**Kick-off memo: 1U screened Cat6 patch panel, 24 ports**

Cabling contractors who fit out offices, schools and small data rooms need a panel where screened building cables end for good and patch cords plug in at the front. We plan 50,000 a year at a factory cost of 25 euros or less.

**It must fit**
- A 19-inch rack to EIA-310: 482.6 mm over the ears, at most 44.45 mm high, M6 screws on 465.1 x 31.75 mm centres, 450 mm clear between the rack posts.
- RJ45 patch plugs to IEC 60603-7.
- Screened four-pair cable of 6 to 8 mm, solid wires of 22 to 26 AWG, terminated with the 110-type impact tool that installers own. It strikes with about 120 N. Panels are wired on a bench, then mounted.

**It must do**
- Cat6 at 100 MHz: NEXT 54 dB, FEXT 43 dB.
- Carry power over Ethernet at 57 V, with every contact rated for 1.5 A.
- Hold a latched cord against a 50 N pull.
- Bond every port's screen to the rack's earth with at most 0.1 ohm from port to earth lead.
- Take the pull of each cable off its joints, with no cable bent tighter than four diameters.
- Protect the wiring from above, yet let an installer reach it again with a screwdriver and no loose parts.

**Limits**
- 110 mm deep behind the face, cables apart; 1.6 kg.
- Dry indoor cabinets. Plastics to UL 94 V-0.

**Means**
We have presses up to progressive dies, multi-slides, press brakes, welding, powder coating, injection moulding, soldering lines and a machine shop. Outside we buy circuit boards, reel and barrel plating, die castings, extrusions, cable assemblies, labels and catalogue hardware.

---

**Twenty-four cables in one rack unit**

The panel is a row of 192 separate conductors, each with a spring joint at the front and a cut-in joint at the rear, inside an earthed screen. Three loads matter: 50 N forwards on a latched plug, 120 N downwards on a wire being punched in, and the pull of the cables.

Width comes first. One row of ports at 15.9 mm pitch takes 24 x 15.9 = 382 mm of the 450 available. I split it into three banks of eight on 144 mm centres, so that 14.4 mm of steel stands between the windows and ties the top of the face to the bottom.

At the rear, the impact tool's 3.81 mm pitch makes an eight-wire block 32.5 mm long. Laid across the panel, 24 blocks need 780 mm, so they would stand two deep, with the front row's cables crossing the rear row and two different track lengths to tune. Stood end-on, one behind each port at 15.7 mm pitch, they fit in one row and every port has much the same route. That settles the depth: jack to 18 mm behind the face, blocks from 20 to 53, screen clamps to 64, then room for the cable to drop to its tie point. The tray ends at 105 mm.

Jack and block could be joined by a stamped lead frame, but Cat6 needs small capacitances between chosen conductors, and these are easier to place and trim in copper on inner layers. So each bank gets a four-layer FR4 board, 131.5 x 63 x 1.6 mm. With three boards instead of one long one, a fault costs eight ports instead of 24.

**The jack and its crosstalk**

Single jacks would mean 24 housings and 24 screens to handle per panel. The cost aim decides for one eight-port housing per board, moulded in PBT-GF30 V0, with one brass shell round it. The mould opens along the plug. The latch catches lie 2.4 mm inside the mouth; their rear faces are cored from behind, so the only slide is the one underneath, for the contacts. Each catch is 1.12 x 1.45 mm, so 50 N gives 50 / (2 x 1.12 x 1.45) = 15 MPa of bearing if the latch covers both fully.

The contacts are hairpins of 0.5 x 0.5 mm phosphor bronze. Their arms rise at 25 degrees into a comb whose roof holds them preloaded. I estimate 1.6 N on a normal plug and 1.0 to 2.1 N over the plug tolerances, to be tested. At 9.6 million a year they are stamped on a carrier strip and plated reel to reel, with gold only where the plug touches. That serves the cost aim too.

In a plug, pair 3-6 straddles pair 4-5 and couples with it. I start to cancel this in the contacts: odd ones return high and even ones low, 0.48 mm apart in height, and 4 and 5 cross over. The board does the rest. The tails come down in four rows. In a single row at 1.02 mm pitch, 1.0 mm holes would leave 0.02 mm between them; in four rows the nearest centres are 1.57 mm apart. A small moulded carrier per port holds the eight tails in place until they are soldered.

The shell is 0.2 mm nickel-plated brass, which solders well. Two fingers per port press on the plug's metal sides, and 13 legs go into the board.

**Cutting in a wire without stripping it**

Each wire is driven into a forked blade of tinned phosphor bronze, 0.35 mm thick, with a 0.28 mm slit for copper of 0.40 to 0.64 mm. I estimate 12 N of grip on 26 AWG and about 21 N on 23 AWG, to be tested. The blades stand in a white polycarbonate V0 block, 6.5 x 32.5 x 13 mm. Its teeth are 4.4 mm wide, with a ledge of 0.95 mm on each side where the tool trims the wire.

The blow must not bend the board. A standoff stands 7.85 mm to the side of every block's middle, one for each two blocks. With the clamp positions that makes eight per board.

**One sheet for face and tray**

A separate face and tray would add joints to the earth path and an assembly step. At 50,000 a year a progressive die pays, so face, top flange and tray are one sheet of 1.5 mm galvanised steel, powder coated, with the earthing places masked. The tray has no side flanges. Hung by its ears alone, its rear edge would give an estimated 4 mm under the tool. Since panels are wired on a bench, I accept that.

The rear edge carries 24 T-shaped fingers for cable ties, in a group of eight behind each bank. One even row at 15.8 mm pitch would leave both corners free, but the cables of the outer banks would fan inwards by up to 23.5 mm and bend to a radius of 17 mm, where 8 mm cable needs 32. Within a group the pitch is 15 mm, a little less than the cables' own, so that the outermost finger, at x -201.3, stands clear of the cover's foot. The earth stud sits at x -82, in the 28 mm of whole sheet between two groups. The tray's depth follows from the bend too: at 98 mm the cable's drop alone would leave a radius of 28 mm.

The cover is 0.8 mm galvanised steel, uncoated so that it bonds. About 0.053 m² of it weighs 0.33 kg. In the chassis's 1.5 mm it would add 0.29 kg and exceed the 1.6 kg. It slides on from the rear: its front edge lies on the flange, three tongues spring against the flange from below, and two forked feet go under M3 screws that are only slackened. A lid screwed down through plain holes would leave the installer with loose screws.

**Screens to earth**

Each pair of cables shares a clamp of 0.2 mm stainless spring strip. Its two arches are 5.2 mm high inside and spring over screens of 5.6 to 7 mm: the foil folded back on thinner cables, the bare foil on thicker ones. Ground copper joins the clamps to the shell's legs, and the path runs on through screws and standoffs to the tray, and from an M4 stud with toothed washers to a 2.5 mm² lead. Standoffs, stud, nut, screws, washers and the lead with its lugs are bought.

**Order of assembly**

Contacts go into carriers, carriers into the upturned housing, and the shell over it from the front, with its back folded down. Blades go into blocks. Jack and blocks are set on the board and soldered, and the housing's four pegs are heat-staked underneath. Standoffs and stud are clinched into the chassis. Each board is lowered behind the face, slid forward into its window and screwed down. Clamps, earth lead and cover follow.

**Check against the brief**

- Rack: met. 482.6 x 43.65 mm, where 44.45 is the greatest height, slots on 465.1 x 31.75, widest part behind the ears 447 mm against 450 between the posts.
- RJ45 plugs: to be tested with gauges; the mouth is 11.9 x 6.8 mm at its narrowest.
- Depth: met, 105 mm of 110.
- Mass: met by calculation, about 1.34 kg of the allowed 1.6, of which the steel is 1.09.
- NEXT: missed by my estimate. Pairs 3-6 and 4-5 come to 53.6 dB on a nominal plug and about 50 with plugs at the ends of their range. The board's plates must be trimmed on samples before we claim Cat6.
- FEXT: to be tested; I estimate 44 dB.
- 57 V and 1.5 A: to be tested. The narrowest contact section, 0.41 x 0.5 mm, carries 7.3 A/mm².
- 50 N on a cord: to be tested. The four staked pegs alone would see 50 / (4 x 5.3) = 2.4 MPa.
- 120 N tool, 22 to 26 AWG: to be tested. A blade's shoulders bear on only 0.6 mm² of polycarbonate. The whole blow there would be 120 / 0.6 = 200 MPa, about three times its yield strength, so the test must show how the blow divides between blade and block. If the shoulders take more than about 40 N, they must be widened. Thick wires leave a slight set, so a used blade won't take every thinner gauge again; the buyer must be asked whether rewiring calls for that.
- Cable of 6 to 8 mm, screen to earth at 0.1 ohm: to be tested. The clamp's strip is stressed to an estimated 1,310 MPa on a 7 mm screen. Full-hard 301 yields at about 965 MPa, so a harder temper must be specified or the arches reshaped.
- Cable pull off the joints: to be tested; the ties take it.
- Four diameters: met by calculation. From its clamp to the middle of a finger's neck, 32.25 mm on, a cable drops 6.1 mm and moves sideways by up to 3.3 mm, together 6.9 mm. As an S-bend that is (32.25² + 6.9²) / (4 x 6.9) = 39 mm, against 24 to 32.
- Protection and access: met on the bench. The cover lies over blocks and clamps, and its two screws take two turns each and stay in place. They are driven from above, so in a full rack the panel must first be unscrewed and drawn forward. That leaves four loose M6 screws, a miss: the panel must come with M6 screws held captive in its ears, at some extra cost, and a trial must show that their retainers let the ears sit flat on the posts.
- Dry cabinets: met by zinc, plating and stainless strip.
- V-0: met by FR4, not yet shown for the mouldings. A grade's class holds only from the thickness on its UL card, and the comb's ribs are 1.02 - 0.65 = 0.37 mm thick, so the grades must be chosen for that; the lead's insulation must be ordered to suit.
- 25 euros: not costed; parts, tooling and labour must be added up before release. The one-sheet chassis, the eight-port jacks and the sparing gold serve it.

The model below has neither the captive rack screws nor any of the boards' copper. Both hold up its release.

design.py (build123d, millimetres) builds the pieces and their assembly, and ends with product, the parts list, where each made piece names the folder of its shop programs. Its other words: bodies: what moves as one, the first standing still; joins: how the copies of a body hold; joints: a tree, each at 0 in the pose drawn; after: joints that move first; cables: drawn only; order: each copy with the way it comes from, and how far; show: about six seconds of the product at work; stands: false if it is held, hung or bolted down; mounted: what a wall, door or bench holds; set: formed after fitting; comes_out: pulls right out; yearly: how many are made in a year; spec: the ratings, loads, sizes and flows of such a product; tools: tool points with their payload.

FILE: design.py
"""1U shielded Cat6 patch panel, 24 ports in three banks of eight."""
from math import cos, radians, sin, tan

from build123d import *


# Chassis: face to EIA-310 (rack 19, 1U), top flange and tray in one sheet
FACE_W, FACE_H, FACE_R = 482.6, 43.65, 2.5
SHEET, SHEET_R = 1.5, 1.5  # the ears are sheared free of the bends, without a gap
RACK_X, RACK_Z, SLOT_L, SLOT_W = 465.1, 31.75, 11.8, 6.6
BANK_PITCH, PORT_PITCH = 144, 15.9
WINDOW_W, WINDOW_H, WINDOW_Z, WINDOW_R = 129.6, 14.3, 19.6, 0.8
FLANGE_W, FLANGE_FLAT = 447, 6.3
RAMP_ANGLE, RAMP_L = 15, 3.2  # the flange's bare rear edge slopes down and leads the cover on
TRAY_W, TRAY_D = 441, 105
NOTCH_Y, NOTCH_L, NOTCH_D = 19, 27, 2
TIE_PITCH, TIE_L, TIE_NECK, TIE_HEAD, TIE_HEAD_L, TIE_GAP, TIE_R = 15, 12.5, 4, 8, 5, 1.5, 0.8
CORNER_X, CORNER_Y, STUD_X = 213, 88.5, -82  # the earth stud stands between two groups of fingers
STANDOFF_D, STANDOFF_H, FOOT_Z = 4.2, 6, 5  # clinched standoffs under the boards and the cover's feet
M3, M3_CLEAR, M4 = 3, 3.4, 4

# Cover: its front edge lies on the flange, and three tongues spring against the flange from below, with 23 N each
COVER_Y, COVER_D = 8, 82
COVER_T, COVER_R, COVER_PLAY, RELIEF = 0.8, 1, 0.3, 1
TONGUE_PITCH, TONGUE_W, TONGUE_Y = 208, 15, 20
TONGUE_ANGLE, TONGUE_FLAT, TONGUE_LEAD, TONGUE_L, TONGUE_FREE = 35, 2.4, 20, 4, 1.5
SIDE_Y, SHOULDER_Y, SHOE_Y, SHOE_W = 2, 14, 37, 3  # the sides straddle the tray and slide on it by their shoes
FOOT_X, FOOT_W, FORK_LEAD = 208.5, 11, 1  # forked feet, whose screws are only slackened
SKIRT_Z, HEM_R, HEM_L = 17, 0.8, 4  # the hemmed rear skirt that the cables pass under

# Board, in its own frame: x from the middle of the bank, y from the panel's face
BOARD_W, BOARD_Y0, BOARD_Y1, BOARD_T, BOARD_R = 131.5, 2, 65, 1.6, 1
BLOCK_X, BLOCK_PITCH, BLOCK_Y = 58, 15.7, 36.5
CLAMP_Y = 60
SCREW_HOLE, PEG_HOLE, TAIL_HOLE, BLADE_HOLE, LEG_HOLE = 3.2, 2.6, 1, 1.2, 1.4

# Jack, RJ45 to IEC 60603-7: y from the shell's face, z from the top of the board
JACK_Y, JACK_W, JACK_H, JACK_D = 0.5, 128.4, 18.4, 17.5
MOUTH_W, MOUTH_H, MOUTH_Z = 11.9, 6.8, 7.5
LATCH_W, LATCH_Z, KEYWAY_W, KEYWAY_Z = 6.3, 15.9, 4.06, 17.35
CATCH_Y, STOP_Y, NOSE_Y, NOSE_Z, PIN_PITCH = 2.4, 8.5, 10.8, 10.8, 1.02
DRAFT, WALL, PARTING_Y, PLAY, SHELL_PLAY, EDGE = 0.6, 1.5, 13, 0.1, 0.15, 0.3
LIP_Y, LIP_Z, WELL_Y, WELL_W = 1.3, 5.6, 2.1, 8.6
COMB_W, COMB_D, COMB_Z = 0.65, 1.5, 8.5  # grooves that guide the contacts' tips and hold them down
GROOVE_W, GROOVE_H, GROOVE_Y = 12.8, 2.8, 6.5  # room for the shell's fingers
CORING_W, CORING_TOP_W, CORING_Z, CHANNEL_W = 1.1, 7, 15.5, 3.2
PEG_D, PEG_L, PEG_HEAD_D, PEG_HEAD_H = 2.4, 5.6, 4.4, 1.1
CARRIER_Y, CARRIER_L, CARRIER_W, CARRIER_H, CRUSH, STITCH_HOLE = 5.4, 6.4, 10.4, 1.2, 0.2, 0.6

# Jack shell, of hard strip; its walls end above the board's tracks
SHELL_T, SHELL_R = 0.2, 0.25
CHIN_L, SHELL_Z = 0.7, 1.4  # its chin wraps under the nose
OPENING_Z, OPENING_STEPS = 7.2, [(13, 14.6), (7.2, 16.4), (4.8, 17.7)]  # width, top
FINGER_W, FINGER_Z, FINGER_ROOT, FINGER_ANGLE = 2.2, 11, 0.1, 85
FINGER_L, FLARE_ANGLE, FLARE_L = 3.3, 15, 0.8  # their crown meets the plug's screen
LEG_W, LEG_L, LEG_Y, CHIN_LEG_Y = 1, 4.2, 6, 3.5

# Jack contacts: hairpins of spring-hard strip, preloaded in the comb. A plug presses them 0.4 mm further, with 1.6 N (1 to 2.1).
# Odd pins return high and even pins low, and 4 and 5 cross over, against the plug's crosstalk.
CONTACT_W, CONTACT_T, CONTACT_R, POINT = 0.5, 0.5, 1, 0.15
HAIRPIN_Y, TIP_Y, TIP_Z, ARM_ANGLE = 2.4, 9.1, 9.4, 25
HIGH_R, LOW_R, HIGH_FREE, LOW_FREE = 1.3, 1.9, 1.7, 2.5  # hairpins' radii, and degrees that they stand wider when free
CROSS_Y, CROSS_L, ROW_Y, ROW_PITCH, TAIL_L = 5, 1.5, 6.8, 1.2, 2.8

# Punch-down block for a 110-type tool, blades square to the wires
BLOCK_W, BLOCK_L, BLOCK_H, BLADE_PITCH = 6.5, 32.5, 13, 3.81
POCKET_W, POCKET_L, POCKET_END, BLOCK_FLOOR, FLOOR_HOLE = 2.6, 3, 0.6, 1.2, 1.2
WIRE_SLOT, WIRE_Z, LEAD_IN = 1.1, 9, 0.8
TEETH_W = 4.4  # beside the teeth stays a ledge, on which the tool's cutter trims the wire
BUMP_X, BUMP_L, BUMP_GAP = 1.6, 0.8, 0.65  # ribs that pinch the insulation
BLADE_W, BLADE_TIP_W, BLADE_T, BLADE_H, BLADE_TAIL_W = 2.9, 2.2, 0.35, 10.8, 0.8
BARB_W, BARB_Z = 3.2, 0.9
SLIT_W, EYE_D, EYE_Z, VEE_W, VEE_H = 0.28, 0.4, 4.7, 1.4, 1.2

# Twin screen clamp of spring strip. It is screwed down tight, and each wing springs over a screen of 5.6 to 7 mm:
# the foil folded back over a 6 to 7 mm cable, or the bare foil of a 7 to 8 mm one.
CLAMP_T, CLAMP_W, CLAMP_FLAT, CLAMP_R = 0.2, 8, 6.6, 0.8
ARCH_R, ARCH_RISE, ARCH_FALL, ARCH_IN, ARCH_OUT = 4.4, 85, 60, 0.3, 2.2

# Earth lead, 2.5 mm2, with ring lugs to DIN 46234
TOOTHED_M3, TOOTHED_M4, NUT_H, STUD_L = 0.4, 0.5, 3.2, 10
LUG_T, EARTH_LUG_L, RACK_LUG_L, BARREL_D, BARREL_L, LEAD_D = 0.8, 12, 16, 4.5, 5, 3.4
RACK_LUG_X, RACK_LUG_Y = 200, 83

# Places
BANK_XS = [-BANK_PITCH, 0, BANK_PITCH]
PORT_XS = [(i - 3.5) * PORT_PITCH for i in range(8)]
PIN_XS = [(3.5 - i) * PIN_PITCH for i in range(8)]  # pins 1 to 8
BLOCK_XS = [BLOCK_X - (7 - i) * BLOCK_PITCH for i in range(8)]
BLADE_YS = [(i - 3.5) * BLADE_PITCH for i in range(8)]
PARTITION_XS = [(i - 3) * PORT_PITCH for i in range(7)]
PEG_XS = PARTITION_XS[::2]
ROW_YS = [ROW_Y + i * ROW_PITCH for i in range(4)]
SHORT, LONG = (LOW_R, ROW_YS[0], 0), (HIGH_R, ROW_YS[3], 0)  # contacts, as (hairpin's radius, tail's y, step sideways)
LOW_CROSS, HIGH_CROSS = (LOW_R, ROW_YS[1], -PIN_PITCH), (HIGH_R, ROW_YS[2], PIN_PITCH)
PINS = list(zip(PIN_XS, [LONG, SHORT, LONG, LOW_CROSS, HIGH_CROSS, SHORT, LONG, SHORT]))
TAILS = [(x + step, y) for x, (_, y, step) in PINS]
SHELL_LEGS = [(s * (JACK_W + SHELL_T) / 2, LEG_Y) for s in (-1, 1)] + [(x, JACK_D + SHELL_T / 2) for x in PARTITION_XS]
SHELL_LEGS += [(x, CHIN_LEG_Y) for x in PEG_XS]
CLAMP_SPOTS = [(x, CLAMP_Y) for x in BLOCK_XS[::2]]
REST_SPOTS = [(x + BLOCK_PITCH / 2, BLOCK_Y) for x in BLOCK_XS[::2]]  # standoffs that take the blow of the tool
SCREW_SPOTS = REST_SPOTS[::3]  # the outer two
STANDOFF_SPOTS = [(bank + x, y) for bank in BANK_XS for x, y in REST_SPOTS + CLAMP_SPOTS]
CORNER_SPOTS = [(-CORNER_X, CORNER_Y), (CORNER_X, CORNER_Y)]
TIE_SPOTS = [(bank + BLOCK_X - 4 * BLOCK_PITCH, TRAY_D) for bank in BANK_XS]  # behind the middle of each bank's cables
BOARD_TOP = STANDOFF_H + BOARD_T
COVER_W, FLANGE_Z = TRAY_W + 2 * (COVER_PLAY + COVER_T), FACE_H - COVER_T
SHEET_BEND, COVER_BEND, SHELL_BEND = SHEET + SHEET_R, COVER_T + COVER_R, SHELL_T + SHELL_R

# Bent strips, as runs of (straight length, turn to the left, inner radius)
FLANGE_RUNS = [(SHEET, -90, SHEET_R), (FLANGE_FLAT, -RAMP_ANGLE, SHEET_R), (RAMP_L, 0, 0)]
TONGUE_DROP = COVER_T + SHEET + SHEET_R * (1 - cos(radians(RAMP_ANGLE))) + RAMP_L * sin(radians(RAMP_ANGLE))
TONGUE_RAMP = (TONGUE_DROP - (2 * COVER_R + COVER_T) * (1 - cos(radians(TONGUE_ANGLE)))) / sin(radians(TONGUE_ANGLE))
TONGUE_RUNS = [(RELIEF / 2, TONGUE_ANGLE, COVER_R), (TONGUE_RAMP, -TONGUE_ANGLE, COVER_R), (TONGUE_FLAT, TONGUE_LEAD, COVER_R), (TONGUE_L, 0, 0)]
COVER_RUNS = [(COVER_D - COVER_BEND - COVER_Y, -90, COVER_R), (FACE_H - COVER_BEND - COVER_T - HEM_R - SKIRT_Z, -180, HEM_R), (HEM_L, 0, 0)]
FOOT_RUNS = [(COVER_W / 2 - COVER_BEND - FOOT_X, 90, COVER_R)]
SHOE_RUNS = [(SHOE_W, 90, COVER_R)]
FINGER_RUNS = [(FINGER_ROOT, FINGER_ANGLE, SHELL_R), (FINGER_L, FLARE_ANGLE, SHELL_R), (FLARE_L, 0, 0)]
CHIN_RUNS = [(CHIN_LEG_Y - CHIN_L - 2 * SHELL_BEND + SHELL_T / 2, -90, SHELL_R), (LIP_Z - SHELL_R - SHELL_BEND + TAIL_L, 0, 0)]
CLAMP_RUNS = [(CLAMP_FLAT / 2, ARCH_RISE, CLAMP_R), (ARCH_IN, -ARCH_RISE - ARCH_FALL, ARCH_R), (ARCH_OUT, 0, 0)]

UP, DOWN = (Align.CENTER, Align.CENTER, Align.MIN), (Align.CENTER, Align.CENTER, Align.MAX)
ABOVE, BEHIND = (Align.CENTER, Align.MIN), (Align.CENTER, Align.MIN, Align.MIN)


def contact_runs(radius, tail_y):
    """From the tip of the tail to the tip of the arm; all arms lie in one plane."""
    outer, slope, knee = radius + CONTACT_T, radians(ARM_ANGLE), CONTACT_R + CONTACT_T
    reach = TIP_Y - HAIRPIN_Y - outer
    leg_top = TIP_Z - (reach * sin(slope) + outer) / cos(slope) - radius
    return [(TAIL_L + leg_top - knee, 90, CONTACT_R),
            (tail_y + CONTACT_T / 2 - knee - HAIRPIN_Y - outer, ARM_ANGLE - 180, radius), ((reach + outer * sin(slope)) / cos(slope), 0, 0)]


def strip(start, heading, thickness, runs):
    """The section of a bent strip, drawn along its middle."""
    with BuildSketch() as section:
        with BuildLine():
            for length, turn, radius in runs:
                line = PolarLine(start, length, heading)
                if turn:
                    start = JernArc(line @ 1, line % 1, radius + thickness / 2, turn) @ 1
                    heading += turn
        trace(line_width=thickness)
    return section.sketch


def face_outline():
    """The face between its two bends, with the ears; y is the panel's height."""
    with BuildSketch() as face:
        with Locations((0, FACE_H / 2)):
            RectangleRounded(FACE_W, FACE_H, FACE_R)
            with GridLocations(RACK_X, RACK_Z, 2, 2):
                SlotOverall(SLOT_L, SLOT_W, mode=Mode.SUBTRACT)
        with Locations([(x, WINDOW_Z) for x in BANK_XS]):
            RectangleRounded(WINDOW_W, WINDOW_H, WINDOW_R, mode=Mode.SUBTRACT)
        Rectangle(TRAY_W, 2 * SHEET_BEND, mode=Mode.SUBTRACT)
        with Locations((0, FACE_H)):
            Rectangle(FLANGE_W, 2 * (SHEET_BEND + COVER_T), mode=Mode.SUBTRACT)
    return face.sketch


def tie_slots():
    """What is cut out around one bank's fingers, from the tray's rear edge."""
    ahead = (Align.CENTER, Align.MAX)
    with BuildSketch() as slots:
        Rectangle(7 * TIE_PITCH + TIE_HEAD + 2 * TIE_GAP, TIE_L, align=ahead)
        with GridLocations(TIE_PITCH, 0, 8, 1):
            Rectangle(TIE_NECK, TIE_L, align=ahead, mode=Mode.SUBTRACT)
            Rectangle(TIE_HEAD, TIE_HEAD_L, align=ahead, mode=Mode.SUBTRACT)
    return slots.sketch


def tray_outline():
    """The flat of the tray, with its T-shaped fingers for cable ties."""
    with BuildSketch() as tray:
        with Locations((0, SHEET_BEND)):
            Rectangle(TRAY_W, TRAY_D - SHEET_BEND, align=ABOVE)
        fillet(tray.vertices().group_by(Axis.Y)[-1], FACE_R)
        with Locations((0, NOTCH_Y + NOTCH_L / 2)), GridLocations(TRAY_W, 0, 2, 1):
            Rectangle(2 * NOTCH_D, NOTCH_L, mode=Mode.SUBTRACT)
        with Locations(TIE_SPOTS):
            add(tie_slots(), mode=Mode.SUBTRACT)
        fillet([v for v in tray.vertices() if v.Y > BOARD_Y1 and abs(v.X) < FOOT_X], TIE_R)
    return tray.sketch


def make_chassis():
    with BuildPart() as chassis:
        with BuildSketch(Plane.XZ):
            add(face_outline())
        extrude(amount=-SHEET)
        with BuildSketch(Plane.YZ):
            add(strip((SHEET / 2, FLANGE_Z - SHEET_BEND - SHEET), 90, SHEET, FLANGE_RUNS))
        extrude(amount=FLANGE_W / 2, both=True)
        with BuildSketch(Plane.YZ):
            add(strip((2 * SHEET_BEND, SHEET / 2), 180, SHEET, [(SHEET_BEND, -90, SHEET_R)]))
        extrude(amount=TRAY_W / 2, both=True)
        with BuildSketch():
            add(tray_outline())
        extrude(amount=SHEET)
        with Locations(STANDOFF_SPOTS + CORNER_SPOTS):
            Hole(STANDOFF_D / 2, SHEET)
        with Locations((STUD_X, CORNER_Y)):
            Hole(M4 / 2, SHEET)
    return chassis.part


def cover_side_points():
    """A side of the cover between its bends, as (y, z): before its shoe, between shoe and foot, and behind the foot."""
    top, knee, sole, ankle = FACE_H - COVER_BEND, FACE_H - 3 * COVER_BEND, SHEET + COVER_BEND, FOOT_Z + COVER_BEND
    heel, toe, corner = CORNER_Y - FOOT_W / 2, CORNER_Y + FOOT_W / 2, COVER_D - COVER_BEND - RELIEF / 2
    return ([(SHOULDER_Y, top), (SHOULDER_Y, knee), (SIDE_Y, knee), (SIDE_Y, 0), (SHOE_Y - RELIEF, 0),
             (SHOE_Y - RELIEF, sole + COVER_T), (SHOE_Y, sole + COVER_T), (SHOE_Y, sole)],
            [(COVER_D, sole), (COVER_D, ankle + COVER_T), (heel, ankle + COVER_T), (heel, ankle)],
            [(toe, ankle), (toe, 2 * ankle), (COVER_D, SKIRT_Z), (COVER_D, knee), (corner, knee), (corner, top)])


def make_cover():
    half, middle, root = COVER_W / 2 - COVER_BEND, FACE_H - COVER_T / 2, TONGUE_Y + RELIEF / 2
    heel, ahead = CORNER_Y - FOOT_W / 2, (Align.CENTER, Align.MAX, Align.CENTER)
    with BuildPart() as cover:
        with BuildSketch(Plane.YZ):
            add(strip((COVER_Y, middle), 0, COVER_T, COVER_RUNS))
        extrude(amount=half, both=True)
        with Locations((0, root, FACE_H)), GridLocations(TONGUE_PITCH, 0, 3, 1):
            Box(TONGUE_W + 2 * RELIEF, root, 2 * COVER_T, align=ahead, mode=Mode.SUBTRACT)
        with Locations((0, SHOULDER_Y, FACE_H)), GridLocations(2 * half, 0, 2, 1):
            Box(TONGUE_W, SHOULDER_Y, 2 * COVER_T, align=ahead, mode=Mode.SUBTRACT)
        with BuildSketch(*[Plane.YZ.offset(i * TONGUE_PITCH) for i in (-1, 0, 1)]):
            add(strip((root, middle), 180, COVER_T, TONGUE_RUNS))
        extrude(amount=TONGUE_W / 2, both=True)
        with BuildSketch(Plane.XZ.offset(-SHOULDER_Y)):
            add(strip((half - COVER_T, middle), 0, COVER_T, [(COVER_T, -90, COVER_R)]))
            mirror(about=Plane.YZ)
        extrude(amount=SHOULDER_Y + COVER_BEND + RELIEF / 2 - COVER_D)
        with BuildSketch(Plane.YZ.offset(-COVER_W / 2), Plane.YZ.offset(COVER_W / 2 - COVER_T)):
            Polygon(*sum(cover_side_points(), []), align=None)
        extrude(amount=COVER_T)
        with BuildSketch(Plane.XZ.offset(-SHOE_Y)):
            add(strip((half - SHOE_W, SHEET + COVER_T / 2), 0, COVER_T, SHOE_RUNS))
            mirror(about=Plane.YZ)
        extrude(amount=SHOE_Y - COVER_D)
        with BuildSketch(Plane.XZ.offset(-CORNER_Y)):
            add(strip((FOOT_X, FOOT_Z + COVER_T / 2), 0, COVER_T, FOOT_RUNS))
            mirror(about=Plane.YZ)
        extrude(amount=FOOT_W / 2, both=True)
        with BuildSketch(Plane.XY.offset(FOOT_Z)), Locations([(x, heel) for x, _ in CORNER_SPOTS]):
            SlotCenterToCenter(FOOT_W, M3_CLEAR, rotation=90)
            RegularPolygon(M3_CLEAR / 2 + FORK_LEAD, 4)
        extrude(amount=COVER_T, mode=Mode.SUBTRACT)
    return cover.part


def make_board():
    with BuildPart() as board:
        with BuildSketch():
            with Locations((0, (BOARD_Y0 + BOARD_Y1) / 2)):
                RectangleRounded(BOARD_W, BOARD_Y1 - BOARD_Y0, BOARD_R)
            for size, spots in ((SCREW_HOLE, SCREW_SPOTS + CLAMP_SPOTS),
                                (PEG_HOLE, [(x, JACK_Y + PARTING_Y) for x in PEG_XS]),
                                (LEG_HOLE, [(x, JACK_Y + y) for x, y in SHELL_LEGS]),
                                (TAIL_HOLE, [(port + x, JACK_Y + y) for port in PORT_XS for x, y in TAILS]),
                                (BLADE_HOLE, [(x, BLOCK_Y + y) for x in BLOCK_XS for y in BLADE_YS])):
                with Locations(spots):
                    Circle(size / 2, mode=Mode.SUBTRACT)
        extrude(amount=BOARD_T)
    return board.part


def pocket(width, bottom, top, floor, mouth):
    """A drafted core along y, of the given size at its floor."""
    more = 2 * abs(mouth - floor) * tan(radians(DRAFT))
    with BuildPart() as core:
        with BuildSketch(Plane((0, mouth, (bottom + top) / 2), (1, 0, 0), (0, floor - mouth, 0))):
            Rectangle(width + more, top - bottom + more)
        extrude(amount=abs(mouth - floor), taper=DRAFT)
    return core.part


def pit(width, front, back, height):
    """A drafted core from below, of the given size at its roof."""
    more = 2 * height * tan(radians(DRAFT))
    with BuildPart() as core:
        with BuildSketch(), Locations((0, (front + back) / 2)):
            Rectangle(width + more, back - front + more)
        extrude(amount=height, taper=DRAFT)
    return core.part


def front_core():
    """What is hollow in one port, from the front."""
    with BuildPart() as core:
        add(pocket(MOUTH_W, MOUTH_Z, MOUTH_Z + MOUTH_H, STOP_Y, 0))
        add(pocket(LATCH_W, NOSE_Z, MOUTH_Z + MOUTH_H, NOSE_Y, 0))
        add(pocket(LATCH_W, MOUTH_Z + WALL, LATCH_Z, CATCH_Y, 0))
        add(pocket(KEYWAY_W, MOUTH_Z + WALL, KEYWAY_Z, CATCH_Y, 0))
        add(pocket(GROOVE_W, FINGER_Z - GROOVE_H / 2, FINGER_Z + GROOVE_H / 2, GROOVE_Y, 0))
        with Locations([(x, STOP_Y, COMB_Z) for x in PIN_XS]):
            Box(COMB_W, COMB_D, TIP_Z - COMB_Z, align=BEHIND)
    return core.part


def partition_core():
    """The coring between two ports, behind the shell's face."""
    with BuildPart() as core:
        add(pocket(CORING_W, LIP_Z + CORING_W, CORING_Z + WALL / 2, NOSE_Y, 0))
        add(pocket(CORING_TOP_W, CORING_Z, KEYWAY_Z - SHELL_T, NOSE_Y, 0))
    return core.part


def rear_core():
    """What is hollow in one port, from behind: the latch's room behind its catches, and the coring."""
    with BuildPart() as core:
        add(pocket(LATCH_W, MOUTH_Z + MOUTH_H - SHELL_T, KEYWAY_Z, CATCH_Y, JACK_D))
        add(pocket(PORT_PITCH - 2 * WALL, WALL, KEYWAY_Z, NOSE_Y + WALL, JACK_D))
    return core.part


def under_core():
    """What is hollow in one port, from below: the contacts' well and the carrier's seat, which the board closes."""
    with BuildPart() as core:
        add(pit(WELL_W, WELL_Y, NOSE_Y, COMB_Z))
        add(pit(CARRIER_W + PLAY, CARRIER_Y, CARRIER_Y + CARRIER_L, CARRIER_H))
    return core.part

def make_jack_housing(staked=True):
    """Eight RJ45 ports, latch up. Its pegs are heat-staked under the board."""
    with BuildPart() as housing:
        with BuildSketch(Plane.XZ.offset(-PARTING_Y)) as parting:
            Rectangle(JACK_W - 2 * SHELL_PLAY, JACK_H, align=ABOVE)
        extrude(parting.sketch, amount=PARTING_Y - SHELL_T, taper=DRAFT)
        extrude(parting.sketch, amount=PARTING_Y - JACK_D, taper=DRAFT)
        chamfer([e for e in housing.edges() if e.center().Z > JACK_H - EDGE and e.center().Y != PARTING_Y], EDGE)
        add(pocket(2 * JACK_W, -WALL, LIP_Z, LIP_Y, 0), mode=Mode.SUBTRACT)  # the nose that enters the window
        with Locations([(x, 0) for x in PORT_XS]):
            add(front_core(), mode=Mode.SUBTRACT)
            add(rear_core(), mode=Mode.SUBTRACT)
            add(under_core(), mode=Mode.SUBTRACT)
        with Locations([(x, 0) for x in PARTITION_XS]):
            add(partition_core(), mode=Mode.SUBTRACT)
        with GridLocations(PORT_PITCH, 0, 9, 1):  # channels, in which the legs of the shell's chin lie
            add(pocket(CHANNEL_W, -WALL, LIP_Z - PLAY, NOSE_Y, 0), mode=Mode.SUBTRACT)
        with Locations([(x, PARTING_Y, -BOARD_T) for x in PEG_XS]):
            Cylinder((PEG_HOLE if staked else PEG_D) / 2, BOARD_T + WALL / 2, align=UP)
            Cylinder((PEG_HEAD_D if staked else PEG_D) / 2, PEG_HEAD_H if staked else PEG_L - BOARD_T, align=DOWN)
        chamfer(housing.edges().group_by(Axis.Z)[0], EDGE)
    return housing.part


def make_contact(radius, tail_y, step):
    """Its leg steps sideways under the arm; both ends are pointed."""
    half, lane = CONTACT_W / 2, [(0, 0), (0, CROSS_Y), (step, CROSS_Y + CROSS_L), (step, JACK_D)]
    with BuildPart() as blank:
        with BuildSketch(Plane.XY.offset(-TAIL_L)):
            Polygon(*[(x + half, y) for x, y in lane], *[(x - half, y) for x, y in reversed(lane)], align=None)
        extrude(amount=TAIL_L + LIP_Z)
        with Locations((0, 0, LIP_Z)):
            Box(CONTACT_W, JACK_D, TIP_Z, align=BEHIND)
    with BuildPart() as contact:
        with BuildSketch(Plane.YZ):
            add(strip((tail_y, -TAIL_L), 90, CONTACT_T, contact_runs(radius, tail_y)))
        extrude(amount=2 * PIN_PITCH, both=True)
        add(blank.part, mode=Mode.INTERSECT)
        ends = contact.faces().sort_by(Axis.Z)
        chamfer([e for end in (ends[0], ends[-1]) for e in end.edges() - end.edges().filter_by(Axis.X)], POINT)
    return contact.part


def make_short_contact():
    return make_contact(*SHORT)


def make_long_contact():
    return make_contact(*LONG)


def make_low_crossover_contact():
    return make_contact(*LOW_CROSS)


def make_high_crossover_contact():
    return make_contact(*HIGH_CROSS)


def make_contact_carrier():
    """A port's contacts are stitched into its holes from their reels; four crush ribs hold it in the housing."""
    with BuildPart() as carrier:
        with BuildSketch(), Locations((0, CARRIER_Y + CARRIER_L / 2)):
            Rectangle(CARRIER_W, CARRIER_L)
            with GridLocations(CARRIER_W - 2 * CRUSH, CARRIER_L / 2, 2, 2):
                RegularPolygon(2 * CRUSH, 4)
        extrude(amount=CARRIER_H, taper=DRAFT)
        with Locations(TAILS):
            Hole(STITCH_HOLE / 2)
    return carrier.part


def shell_opening():
    """A port's stepped opening in the shell, as (x, z)."""
    with BuildSketch() as opening:
        with Locations((0, OPENING_Z)):
            for width, top in OPENING_STEPS:
                Rectangle(width, top - OPENING_Z, align=ABOVE)
    return opening.sketch


def make_jack_shell(closed=True):
    """Slid onto the housing from the front; then its back is folded down."""
    half, middle, wall = JACK_W / 2 - SHELL_R, JACK_H + SHELL_T / 2, JACK_H - SHELL_R - SHELL_Z
    top, chin = JACK_D - SHELL_R - SHELL_BEND, (SHELL_BEND + CHIN_L, LIP_Z - SHELL_R - SHELL_T / 2)
    runs = [(CHIN_L, -90, SHELL_R), (JACK_H - SHELL_R - LIP_Z, -90, SHELL_R)]
    runs += [(top, -90, SHELL_R), (wall, 0, 0)] if closed else [(top + radians(90) * (SHELL_R + SHELL_T / 2) + wall, 0, 0)]
    with BuildPart() as shell:
        with BuildSketch(Plane.YZ):
            add(strip(chin, 180, SHELL_T, runs))
        extrude(amount=half, both=True)
        rim = shell.faces().filter_by(Plane.XY if closed else Plane.XZ).sort_by(Axis.Y)[-1]
        with BuildSketch(Plane(rim.center(), (1, 0, 0), rim.normal_at())), Locations([(x, 0) for x in PARTITION_XS]):
            Rectangle(LEG_W, SHELL_T)
        extrude(amount=LEG_L)
        with BuildSketch(Plane.XZ.offset(-LIP_Y)):
            add(strip((half - SHELL_T, middle), 0, SHELL_T, [(SHELL_T, -90, SHELL_R), (wall, 0, 0)]))
            mirror(about=Plane.YZ)
        extrude(amount=LIP_Y + SHELL_BEND - JACK_D)
        with Locations([(x, y, SHELL_Z) for x, y in SHELL_LEGS[:2]]):
            Box(SHELL_T, LEG_W, LEG_L, align=DOWN)
        with BuildSketch(*[Plane.YZ.offset(x) for x in PEG_XS]):  # legs that tie the chin to the board
            add(strip(chin, 0, SHELL_T, CHIN_RUNS))
        extrude(amount=LEG_W / 2, both=True)
        with BuildSketch(Plane.XZ), GridLocations(PORT_PITCH, 0, 8, 1):
            add(shell_opening())
        extrude(amount=-SHELL_T, mode=Mode.SUBTRACT)
        with BuildSketch(Plane.XY.offset(FINGER_Z)):  # fingers that press on the plug's screen
            with GridLocations(PORT_PITCH, 0, 8, 1):
                add(strip((-OPENING_STEPS[0][0] / 2, SHELL_T / 2), 0, SHELL_T, FINGER_RUNS))
            mirror(about=Plane.YZ)
        extrude(amount=FINGER_W / 2, both=True)
    return shell.part


def make_punch_block():
    """Eight pockets whose narrow ends key the blades; the blades' shoulders hold its floor on the board."""
    spread, slot, gap = tan(radians(DRAFT)), WIRE_SLOT / 2, BUMP_GAP / 2
    pocket_side = [(POCKET_END / 2, -POCKET_L / 2), (POCKET_W / 2, 0), (POCKET_END / 2, POCKET_L / 2)]
    bump = [(BUMP_X + BUMP_L / 2, slot), (BUMP_X, gap), (BUMP_X - BUMP_L / 2, slot)]
    slot_side = [(BLOCK_W, slot), *bump, *[(-x, y) for x, y in reversed(bump)], (-BLOCK_W, slot)]
    with BuildPart() as block:
        with BuildSketch():
            RectangleRounded(BLOCK_W, BLOCK_L, 0.5)
        extrude(amount=WIRE_Z, taper=DRAFT)
        with BuildSketch(Plane.XY.offset(WIRE_Z)):
            Rectangle(TEETH_W, BLOCK_L - 2 * WIRE_Z * spread)
        extrude(amount=BLOCK_H - WIRE_Z, taper=DRAFT)
        for side, floor in ((pocket_side, BLOCK_FLOOR), (slot_side, WIRE_Z)):
            with BuildSketch(mode=Mode.PRIVATE) as mouth:
                Polygon(*side, *[(-x, -y) for x, y in side], align=None)
                offset(amount=(BLOCK_H - floor) * spread, kind=Kind.INTERSECTION)
            extrude([Pos(0, y, BLOCK_H) * mouth.face() for y in BLADE_YS], floor - BLOCK_H, taper=DRAFT, mode=Mode.SUBTRACT)
        with BuildSketch(Plane.YZ), GridLocations(BLADE_PITCH, 0, 8, 1):
            Polygon((0, BLOCK_H - LEAD_IN - slot), (slot + LEAD_IN, BLOCK_H), (-slot - LEAD_IN, BLOCK_H), align=None)
        extrude(amount=BLOCK_W, both=True, mode=Mode.SUBTRACT)
        with GridLocations(0, BLADE_PITCH, 1, 8):
            Hole(FLOOR_HOLE / 2, BLOCK_FLOOR)
    return block.part


def blade_edge():
    """One side of a blade, from the tip of its tail over the barb to the tip of its tine."""
    tail, tip, ease = BLADE_TAIL_W / 2, -BLOCK_FLOOR - TAIL_L, BLADE_T / 2
    return [(tail - ease, tip), (tail, tip + ease), (tail, 0), (BLADE_W / 2, 0), (BARB_W / 2, BARB_Z), (BLADE_W / 2, BARB_Z),
            (BLADE_W / 2, EYE_Z), (BLADE_TIP_W / 2, BLADE_H)]


def make_blade_contact():
    """A fork whose vee cuts the insulation and whose slit grips 0.40 to 0.64 mm of copper."""
    with BuildPart() as blade:
        with BuildSketch(Plane.XZ):
            Polygon(*blade_edge(), *[(-x, z) for x, z in reversed(blade_edge())], align=None)
            with Locations((0, EYE_Z)):
                Circle(EYE_D / 2, mode=Mode.SUBTRACT)
                Rectangle(SLIT_W, BLADE_H, align=ABOVE, mode=Mode.SUBTRACT)
            Polygon((0, BLADE_H - VEE_H), (VEE_W / 2, BLADE_H), (-VEE_W / 2, BLADE_H), align=None, mode=Mode.SUBTRACT)
        extrude(amount=BLADE_T / 2, both=True)
    return blade.part


def make_screen_clamp():
    with BuildPart() as clamp:
        with BuildSketch(Plane.XZ):
            add(strip((0, CLAMP_T / 2), 0, CLAMP_T, CLAMP_RUNS))
            mirror(about=Plane.YZ)
        extrude(amount=CLAMP_W / 2, both=True)
        Hole(M3_CLEAR / 2, CLAMP_T)
    return clamp.part


def make_screw(length):
    """ISO 7045 M3."""
    with BuildPart() as screw:
        Cylinder(2.8, 2.4, align=UP)
        fillet(screw.edges().sort_by(Axis.Z)[-1], 1.3)
        Cylinder(M3 / 2, length, align=DOWN)
        with Locations((0, 0, 2.4)):
            Box(3, 0.6, 1.4, align=DOWN, mode=Mode.SUBTRACT)
            Box(0.6, 3, 1.4, align=DOWN, mode=Mode.SUBTRACT)
    return screw.part


def make_standoff(height):
    with BuildPart() as standoff:
        Cylinder(STANDOFF_D / 2, height, align=UP)
        Hole(M3 / 2)
    return standoff.part


def make_earth_stud():
    with BuildPart() as stud:
        Cylinder(M4 / 2, STUD_L, align=UP)
    return stud.part


def make_earth_nut():
    with BuildPart() as nut:
        with BuildSketch():
            RegularPolygon(3.5, 6, major_radius=False)
            Circle(M4 / 2, mode=Mode.SUBTRACT)
        extrude(amount=NUT_H)
    return nut.part


def make_toothed_washer(bore, outside, thickness):
    with BuildPart() as washer:
        with BuildSketch():
            Circle(outside / 2)
            Circle(bore / 2, mode=Mode.SUBTRACT)
            with PolarLocations(outside / 2, 8):
                Rectangle(outside / 6, outside / 8, mode=Mode.SUBTRACT)
        extrude(amount=thickness)
    return washer.part


def make_lug(bore, outside, length):
    with BuildPart() as lug:
        with BuildSketch():
            Circle(outside / 2)
            Rectangle(length - BARREL_L / 2, BARREL_D * 0.75, align=(Align.MIN, Align.CENTER))
            Circle(bore / 2, mode=Mode.SUBTRACT)
        extrude(amount=LUG_T)
        with Locations((length - BARREL_L / 2, 0, BARREL_D / 2)):
            Cylinder(BARREL_D / 2, BARREL_L, rotation=(0, 90, 0))
    return lug.part


if __name__ == "__main__":
    board, housing, shell, carrier = make_board(), make_jack_housing(), make_jack_shell(), make_contact_carrier()
    short, long, block, blade = make_short_contact(), make_long_contact(), make_punch_block(), make_blade_contact()
    low_cross, high_cross = make_low_crossover_contact(), make_high_crossover_contact()
    clamp, standoff, cover_standoff = make_screen_clamp(), make_standoff(STANDOFF_H), make_standoff(FOOT_Z)
    cover_washer, earth_washer = make_toothed_washer(3.2, 6, TOOTHED_M3), make_toothed_washer(4.3, 8, TOOTHED_M4)
    cover_screw, screw = make_screw(5), make_screw(6)
    banks = [Pos(x, 0, BOARD_TOP) for x in BANK_XS]
    ports = [bank * Pos(x, JACK_Y) for bank in banks for x in PORT_XS]
    blocks = [bank * Pos(x, BLOCK_Y) for bank in banks for x in BLOCK_XS]
    clamps = [bank * Pos(x, y) for bank in banks for x, y in CLAMP_SPOTS]
    corners = [Pos(x, y, FOOT_Z + COVER_T) for x, y in CORNER_SPOTS]
    earth = Pos(STUD_X, CORNER_Y, SHEET)
    assembly = Compound(children=[
        Location() * make_chassis(),  # Chassis-1
        Location() * make_cover(),  # Cover-1
        *[Pos(x, y) * standoff for x, y in STANDOFF_SPOTS],  # Standoff
        *[Pos(x, y) * cover_standoff for x, y in CORNER_SPOTS],  # Cover standoff
        *[bank * Pos(Z=-BOARD_T) * board for bank in banks],  # Board
        *[bank * Pos(Y=JACK_Y) * housing for bank in banks],  # Jack housing
        *[bank * Pos(Y=JACK_Y) * shell for bank in banks],  # Jack shell
        *[port * carrier for port in ports],  # Contact carrier
        *[port * Pos(X=x) * short for port in ports for x, kind in PINS if kind == SHORT],  # Short contact
        *[port * Pos(X=x) * long for port in ports for x, kind in PINS if kind == LONG],  # Long contact
        *[port * Pos(X=PIN_XS[3]) * low_cross for port in ports],  # Low crossover contact
        *[port * Pos(X=PIN_XS[4]) * high_cross for port in ports],  # High crossover contact
        *[place * block for place in blocks],  # Punch block
        *[place * Pos(0, y, BLOCK_FLOOR) * Rot(Z=90) * blade for place in blocks for y in BLADE_YS],  # Blade contact
        *[bank * Pos(x, y) * screw for bank in banks for x, y in SCREW_SPOTS],  # Board screw
        *[place * clamp for place in clamps],  # Screen clamp
        *[place * Pos(Z=CLAMP_T) * screw for place in clamps],  # Clamp screw
        *[place * cover_washer for place in corners],  # Cover washer
        *[place * Pos(Z=TOOTHED_M3) * cover_screw for place in corners],  # Cover screw
        earth * Pos(Z=-SHEET) * make_earth_stud(),  # Earth stud-1
        *[earth * Pos(Z=z) * earth_washer for z in (0, TOOTHED_M4 + LUG_T)],  # Earth washer
        earth * Pos(Z=TOOTHED_M4) * make_lug(4.3, 8, EARTH_LUG_L),  # Earth lug-1
        earth * Pos(Z=2 * TOOTHED_M4 + LUG_T) * make_earth_nut(),  # Earth nut-1
        Pos(RACK_LUG_X, RACK_LUG_Y, SHEET) * Rot(Z=180) * make_lug(6.5, 11, RACK_LUG_L),  # Rack lug-1
    ])


def copies(name, count, nth=1):
    """The nth lot of so many copies."""
    return [f"{name}-{(nth - 1) * count + i + 1}" for i in range(count)]


def put(names, way=(0, 0, 1), travel=25):
    return {"put": names, "from": list(way), "travel": travel}


def contacts(port):
    return copies("Short contact", 3, port) + copies("Long contact", 3, port) + [f"{level} crossover contact-{port}" for level in ("Low", "High")]


def bank_joins(bank):
    board, housing = f"Board-{bank}", f"Jack housing-{bank}"
    joins = [[f"Jack shell-{bank}", housing, "crimp"]]  # wrapped under the nose, over the top and down the back
    joins += [[f"Jack shell-{bank}", board, "solder"], [housing, board, "stake"]]
    for port in range(8 * bank - 7, 8 * bank + 1):
        carrier, blades = f"Contact carrier-{port}", copies("Blade contact", 8, port)
        joins += [[piece, carrier, "press"] for piece in contacts(port) + [housing]]
        joins += [[blade, f"Punch block-{port}", "press"] for blade in blades]  # by their barbs
        joins += [[pin, board, "solder"] for pin in contacts(port) + blades]
    return joins


def bank_steps(bank):
    ports = range(8 * bank - 7, 8 * bank + 1)
    steps = [{"group": f"insert {p}", "steps": [{"put": [f"Contact carrier-{p}"]}, put(contacts(p), travel=10)]} for p in ports]
    steps += [{"group": f"block {p}", "steps": [{"put": [f"Punch block-{p}"]}, put(copies("Blade contact", 8, p), travel=18)]} for p in ports]
    jack = [{"put": [f"Jack housing-{bank}"]}, *[put([f"@insert {p}"], (0, 0, -1), 14) for p in ports], put([f"Jack shell-{bank}"], (0, -1, 0), 42)]
    module = [{"put": [f"Board-{bank}"]}, put([f"@jack {bank}"], travel=8), *[put([f"@block {p}"], travel=20) for p in ports]]
    return steps + [{"group": f"jack {bank}", "steps": jack}, {"group": f"module {bank}", "steps": module},
                    {"put": [f"@module {bank}"], "path": [[0, 2, 0], [0, 0, 5], [0, 15, 0], [0, 0, 35]]}]


LEAD_Z = SHEET + BARREL_D / 2
SLACKENED = {"left screw": 720, "right screw": 720}
CLINCHED = copies("Standoff", len(STANDOFF_SPOTS)) + copies("Cover standoff", 2) + ["Earth stud-1"]

product = {
    "name": "1U shielded Cat6 patch panel, 24 ports",
    "yearly": 50000,
    "pieces": {
        "Chassis": {"folder": "chassis", "material": "galvanised steel DX51D", "finish": "#353331 paint"},
        "Cover": {"folder": "cover", "material": "galvanised steel DX51D", "finish": "zinc steel"},
        "Board": {"folder": "board", "material": "FR4", "finish": "green plastic"},
        "Jack housing": {"folder": "jack_housing", "material": "PBT-GF30 V0", "finish": "black plastic", "set": True},
        "Jack shell": {"folder": "jack_shell", "material": "brass C260", "finish": "nickel", "set": True},
        "Contact carrier": {"folder": "contact_carrier", "material": "PBT-GF30 V0", "finish": "black plastic"},
        "Short contact": {"folder": "short_contact", "material": "phosphor bronze", "finish": "gold"},
        "Long contact": {"folder": "long_contact", "material": "phosphor bronze", "finish": "gold"},
        "Low crossover contact": {"folder": "low_crossover_contact", "material": "phosphor bronze", "finish": "gold"},
        "High crossover contact": {"folder": "high_crossover_contact", "material": "phosphor bronze", "finish": "gold"},
        "Punch block": {"folder": "punch_block", "material": "PC V0", "finish": "white plastic"},
        "Blade contact": {"folder": "blade_contact", "material": "phosphor bronze", "finish": "tin"},
        "Screen clamp": {"folder": "screen_clamp", "material": "stainless spring steel 301", "finish": "stainless steel"},
        "Standoff": {"bought": "STANDOFF M3x6"},
        "Cover standoff": {"bought": "STANDOFF M3x5"},
        "Board screw": {"bought": "ISO7045 M3x6"},
        "Clamp screw": {"bought": "ISO7045 M3x6"},
        "Cover screw": {"bought": "ISO7045 M3x5"},
        "Cover washer": {"bought": "toothed lock washer DIN 6797 A3.2", "material": "spring steel", "finish": "zinc steel", "grams": 0.06},
        "Earth stud": {"bought": "STUD M4x10"},
        "Earth washer": {"bought": "toothed lock washer DIN 6797 A4.3", "material": "spring steel", "finish": "zinc steel", "grams": 0.12},
        "Earth nut": {"bought": "ISO4032 M4"},
        "Earth lug": {"bought": "crimp ring lug DIN 46234 4-2.5", "material": "copper", "finish": "tin", "grams": 0.8},
        "Rack lug": {"bought": "crimp ring lug DIN 46234 6-2.5", "material": "copper", "finish": "tin", "grams": 1.1},
    },
    # The cover's screws are bought with their toothed washers captive under the head
    "bodies": {"frame": ["Chassis-1"], "cover": ["Cover-1"],
               "left screw": ["Cover screw-1", "Cover washer-1"], "right screw": ["Cover screw-2", "Cover washer-2"]},
    # Standoffs and stud are self-clinching: the sheet flows into a groove under a flush head, neither of which is drawn
    "joins": [[name, "Chassis-1", "press"] for name in CLINCHED] + [j for bank in (1, 2, 3) for j in bank_joins(bank)],
    "joints": [
        *[{"name": name, "type": "screw", "on": "frame", "moves": name, "at": [x, y, FOOT_Z], "axis": [0, 0, 1], "pitch": 0.5,
           "range": [0, 3600], "comes_out": True} for name, (x, y) in zip(SLACKENED, CORNER_SPOTS)],
        {"name": "cover", "type": "slide", "on": "frame", "moves": "cover", "at": [0, COVER_Y, FACE_H], "axis": [0, 1, 0],
         "range": [0, TRAY_D], "after": SLACKENED, "comes_out": True}],
    "cables": [{"d": LEAD_D, "finish": "#b9c92e plastic", "through": [
        ["frame", [STUD_X + EARTH_LUG_L, CORNER_Y, LEAD_Z + TOOTHED_M4], [1, 0, 0]],
        ["frame", [0, TRAY_D - TIE_HEAD_L, LEAD_Z], [1, 0, 0]],
        ["frame", [RACK_LUG_X - RACK_LUG_L, RACK_LUG_Y, LEAD_Z], [1, 0, 0]]]}],
    "order": [
        {"put": ["Chassis-1"]}, put(CLINCHED, (0, 0, -1), 14),
        *[step for bank in (1, 2, 3) for step in bank_steps(bank)],
        put(copies("Board screw", 6)), put(copies("Screen clamp", 12)), put(copies("Clamp screw", 12)),
        put(["Earth washer-1"]), put(["Earth lug-1", "Rack lug-1"]), put(["Earth washer-2"]), put(["Earth nut-1"]),
        put(["Cover-1"], (0, 1, 0), TRAY_D),
        put(copies("Cover washer", 2), travel=45), put(copies("Cover screw", 2), travel=45)],
    "show": [{"move": SLACKENED, "seconds": 2}, {"move": {"cover": TRAY_D}, "seconds": 4}],
    "stands": False, "mounted": ["Chassis-1"],  # by four M6 screws of the rack
    "spec": {"size": [FACE_W, TRAY_D, FACE_H], "grams": 1340,
             "mates": [["Chassis-1", "rack 19 1U"], ["Jack housing-1", "RJ45 jack"]],
             "swap": {"pull": [0, -1, 0], "grip": "Chassis-1", "tools": True},
             "loads": [{"on": "Jack housing-2", "newtons": 50, "way": [0, -1, 0]},  # a latched cord is pulled
                       {"on": "Punch block-12", "newtons": 120, "way": [0, 0, -1]}],  # a wire is punched down
             "amps": {name: 1.5 for name in ("Short contact-1", "Long contact-1", "Low crossover contact-1", "High crossover contact-1", "Blade contact-1")}},
}
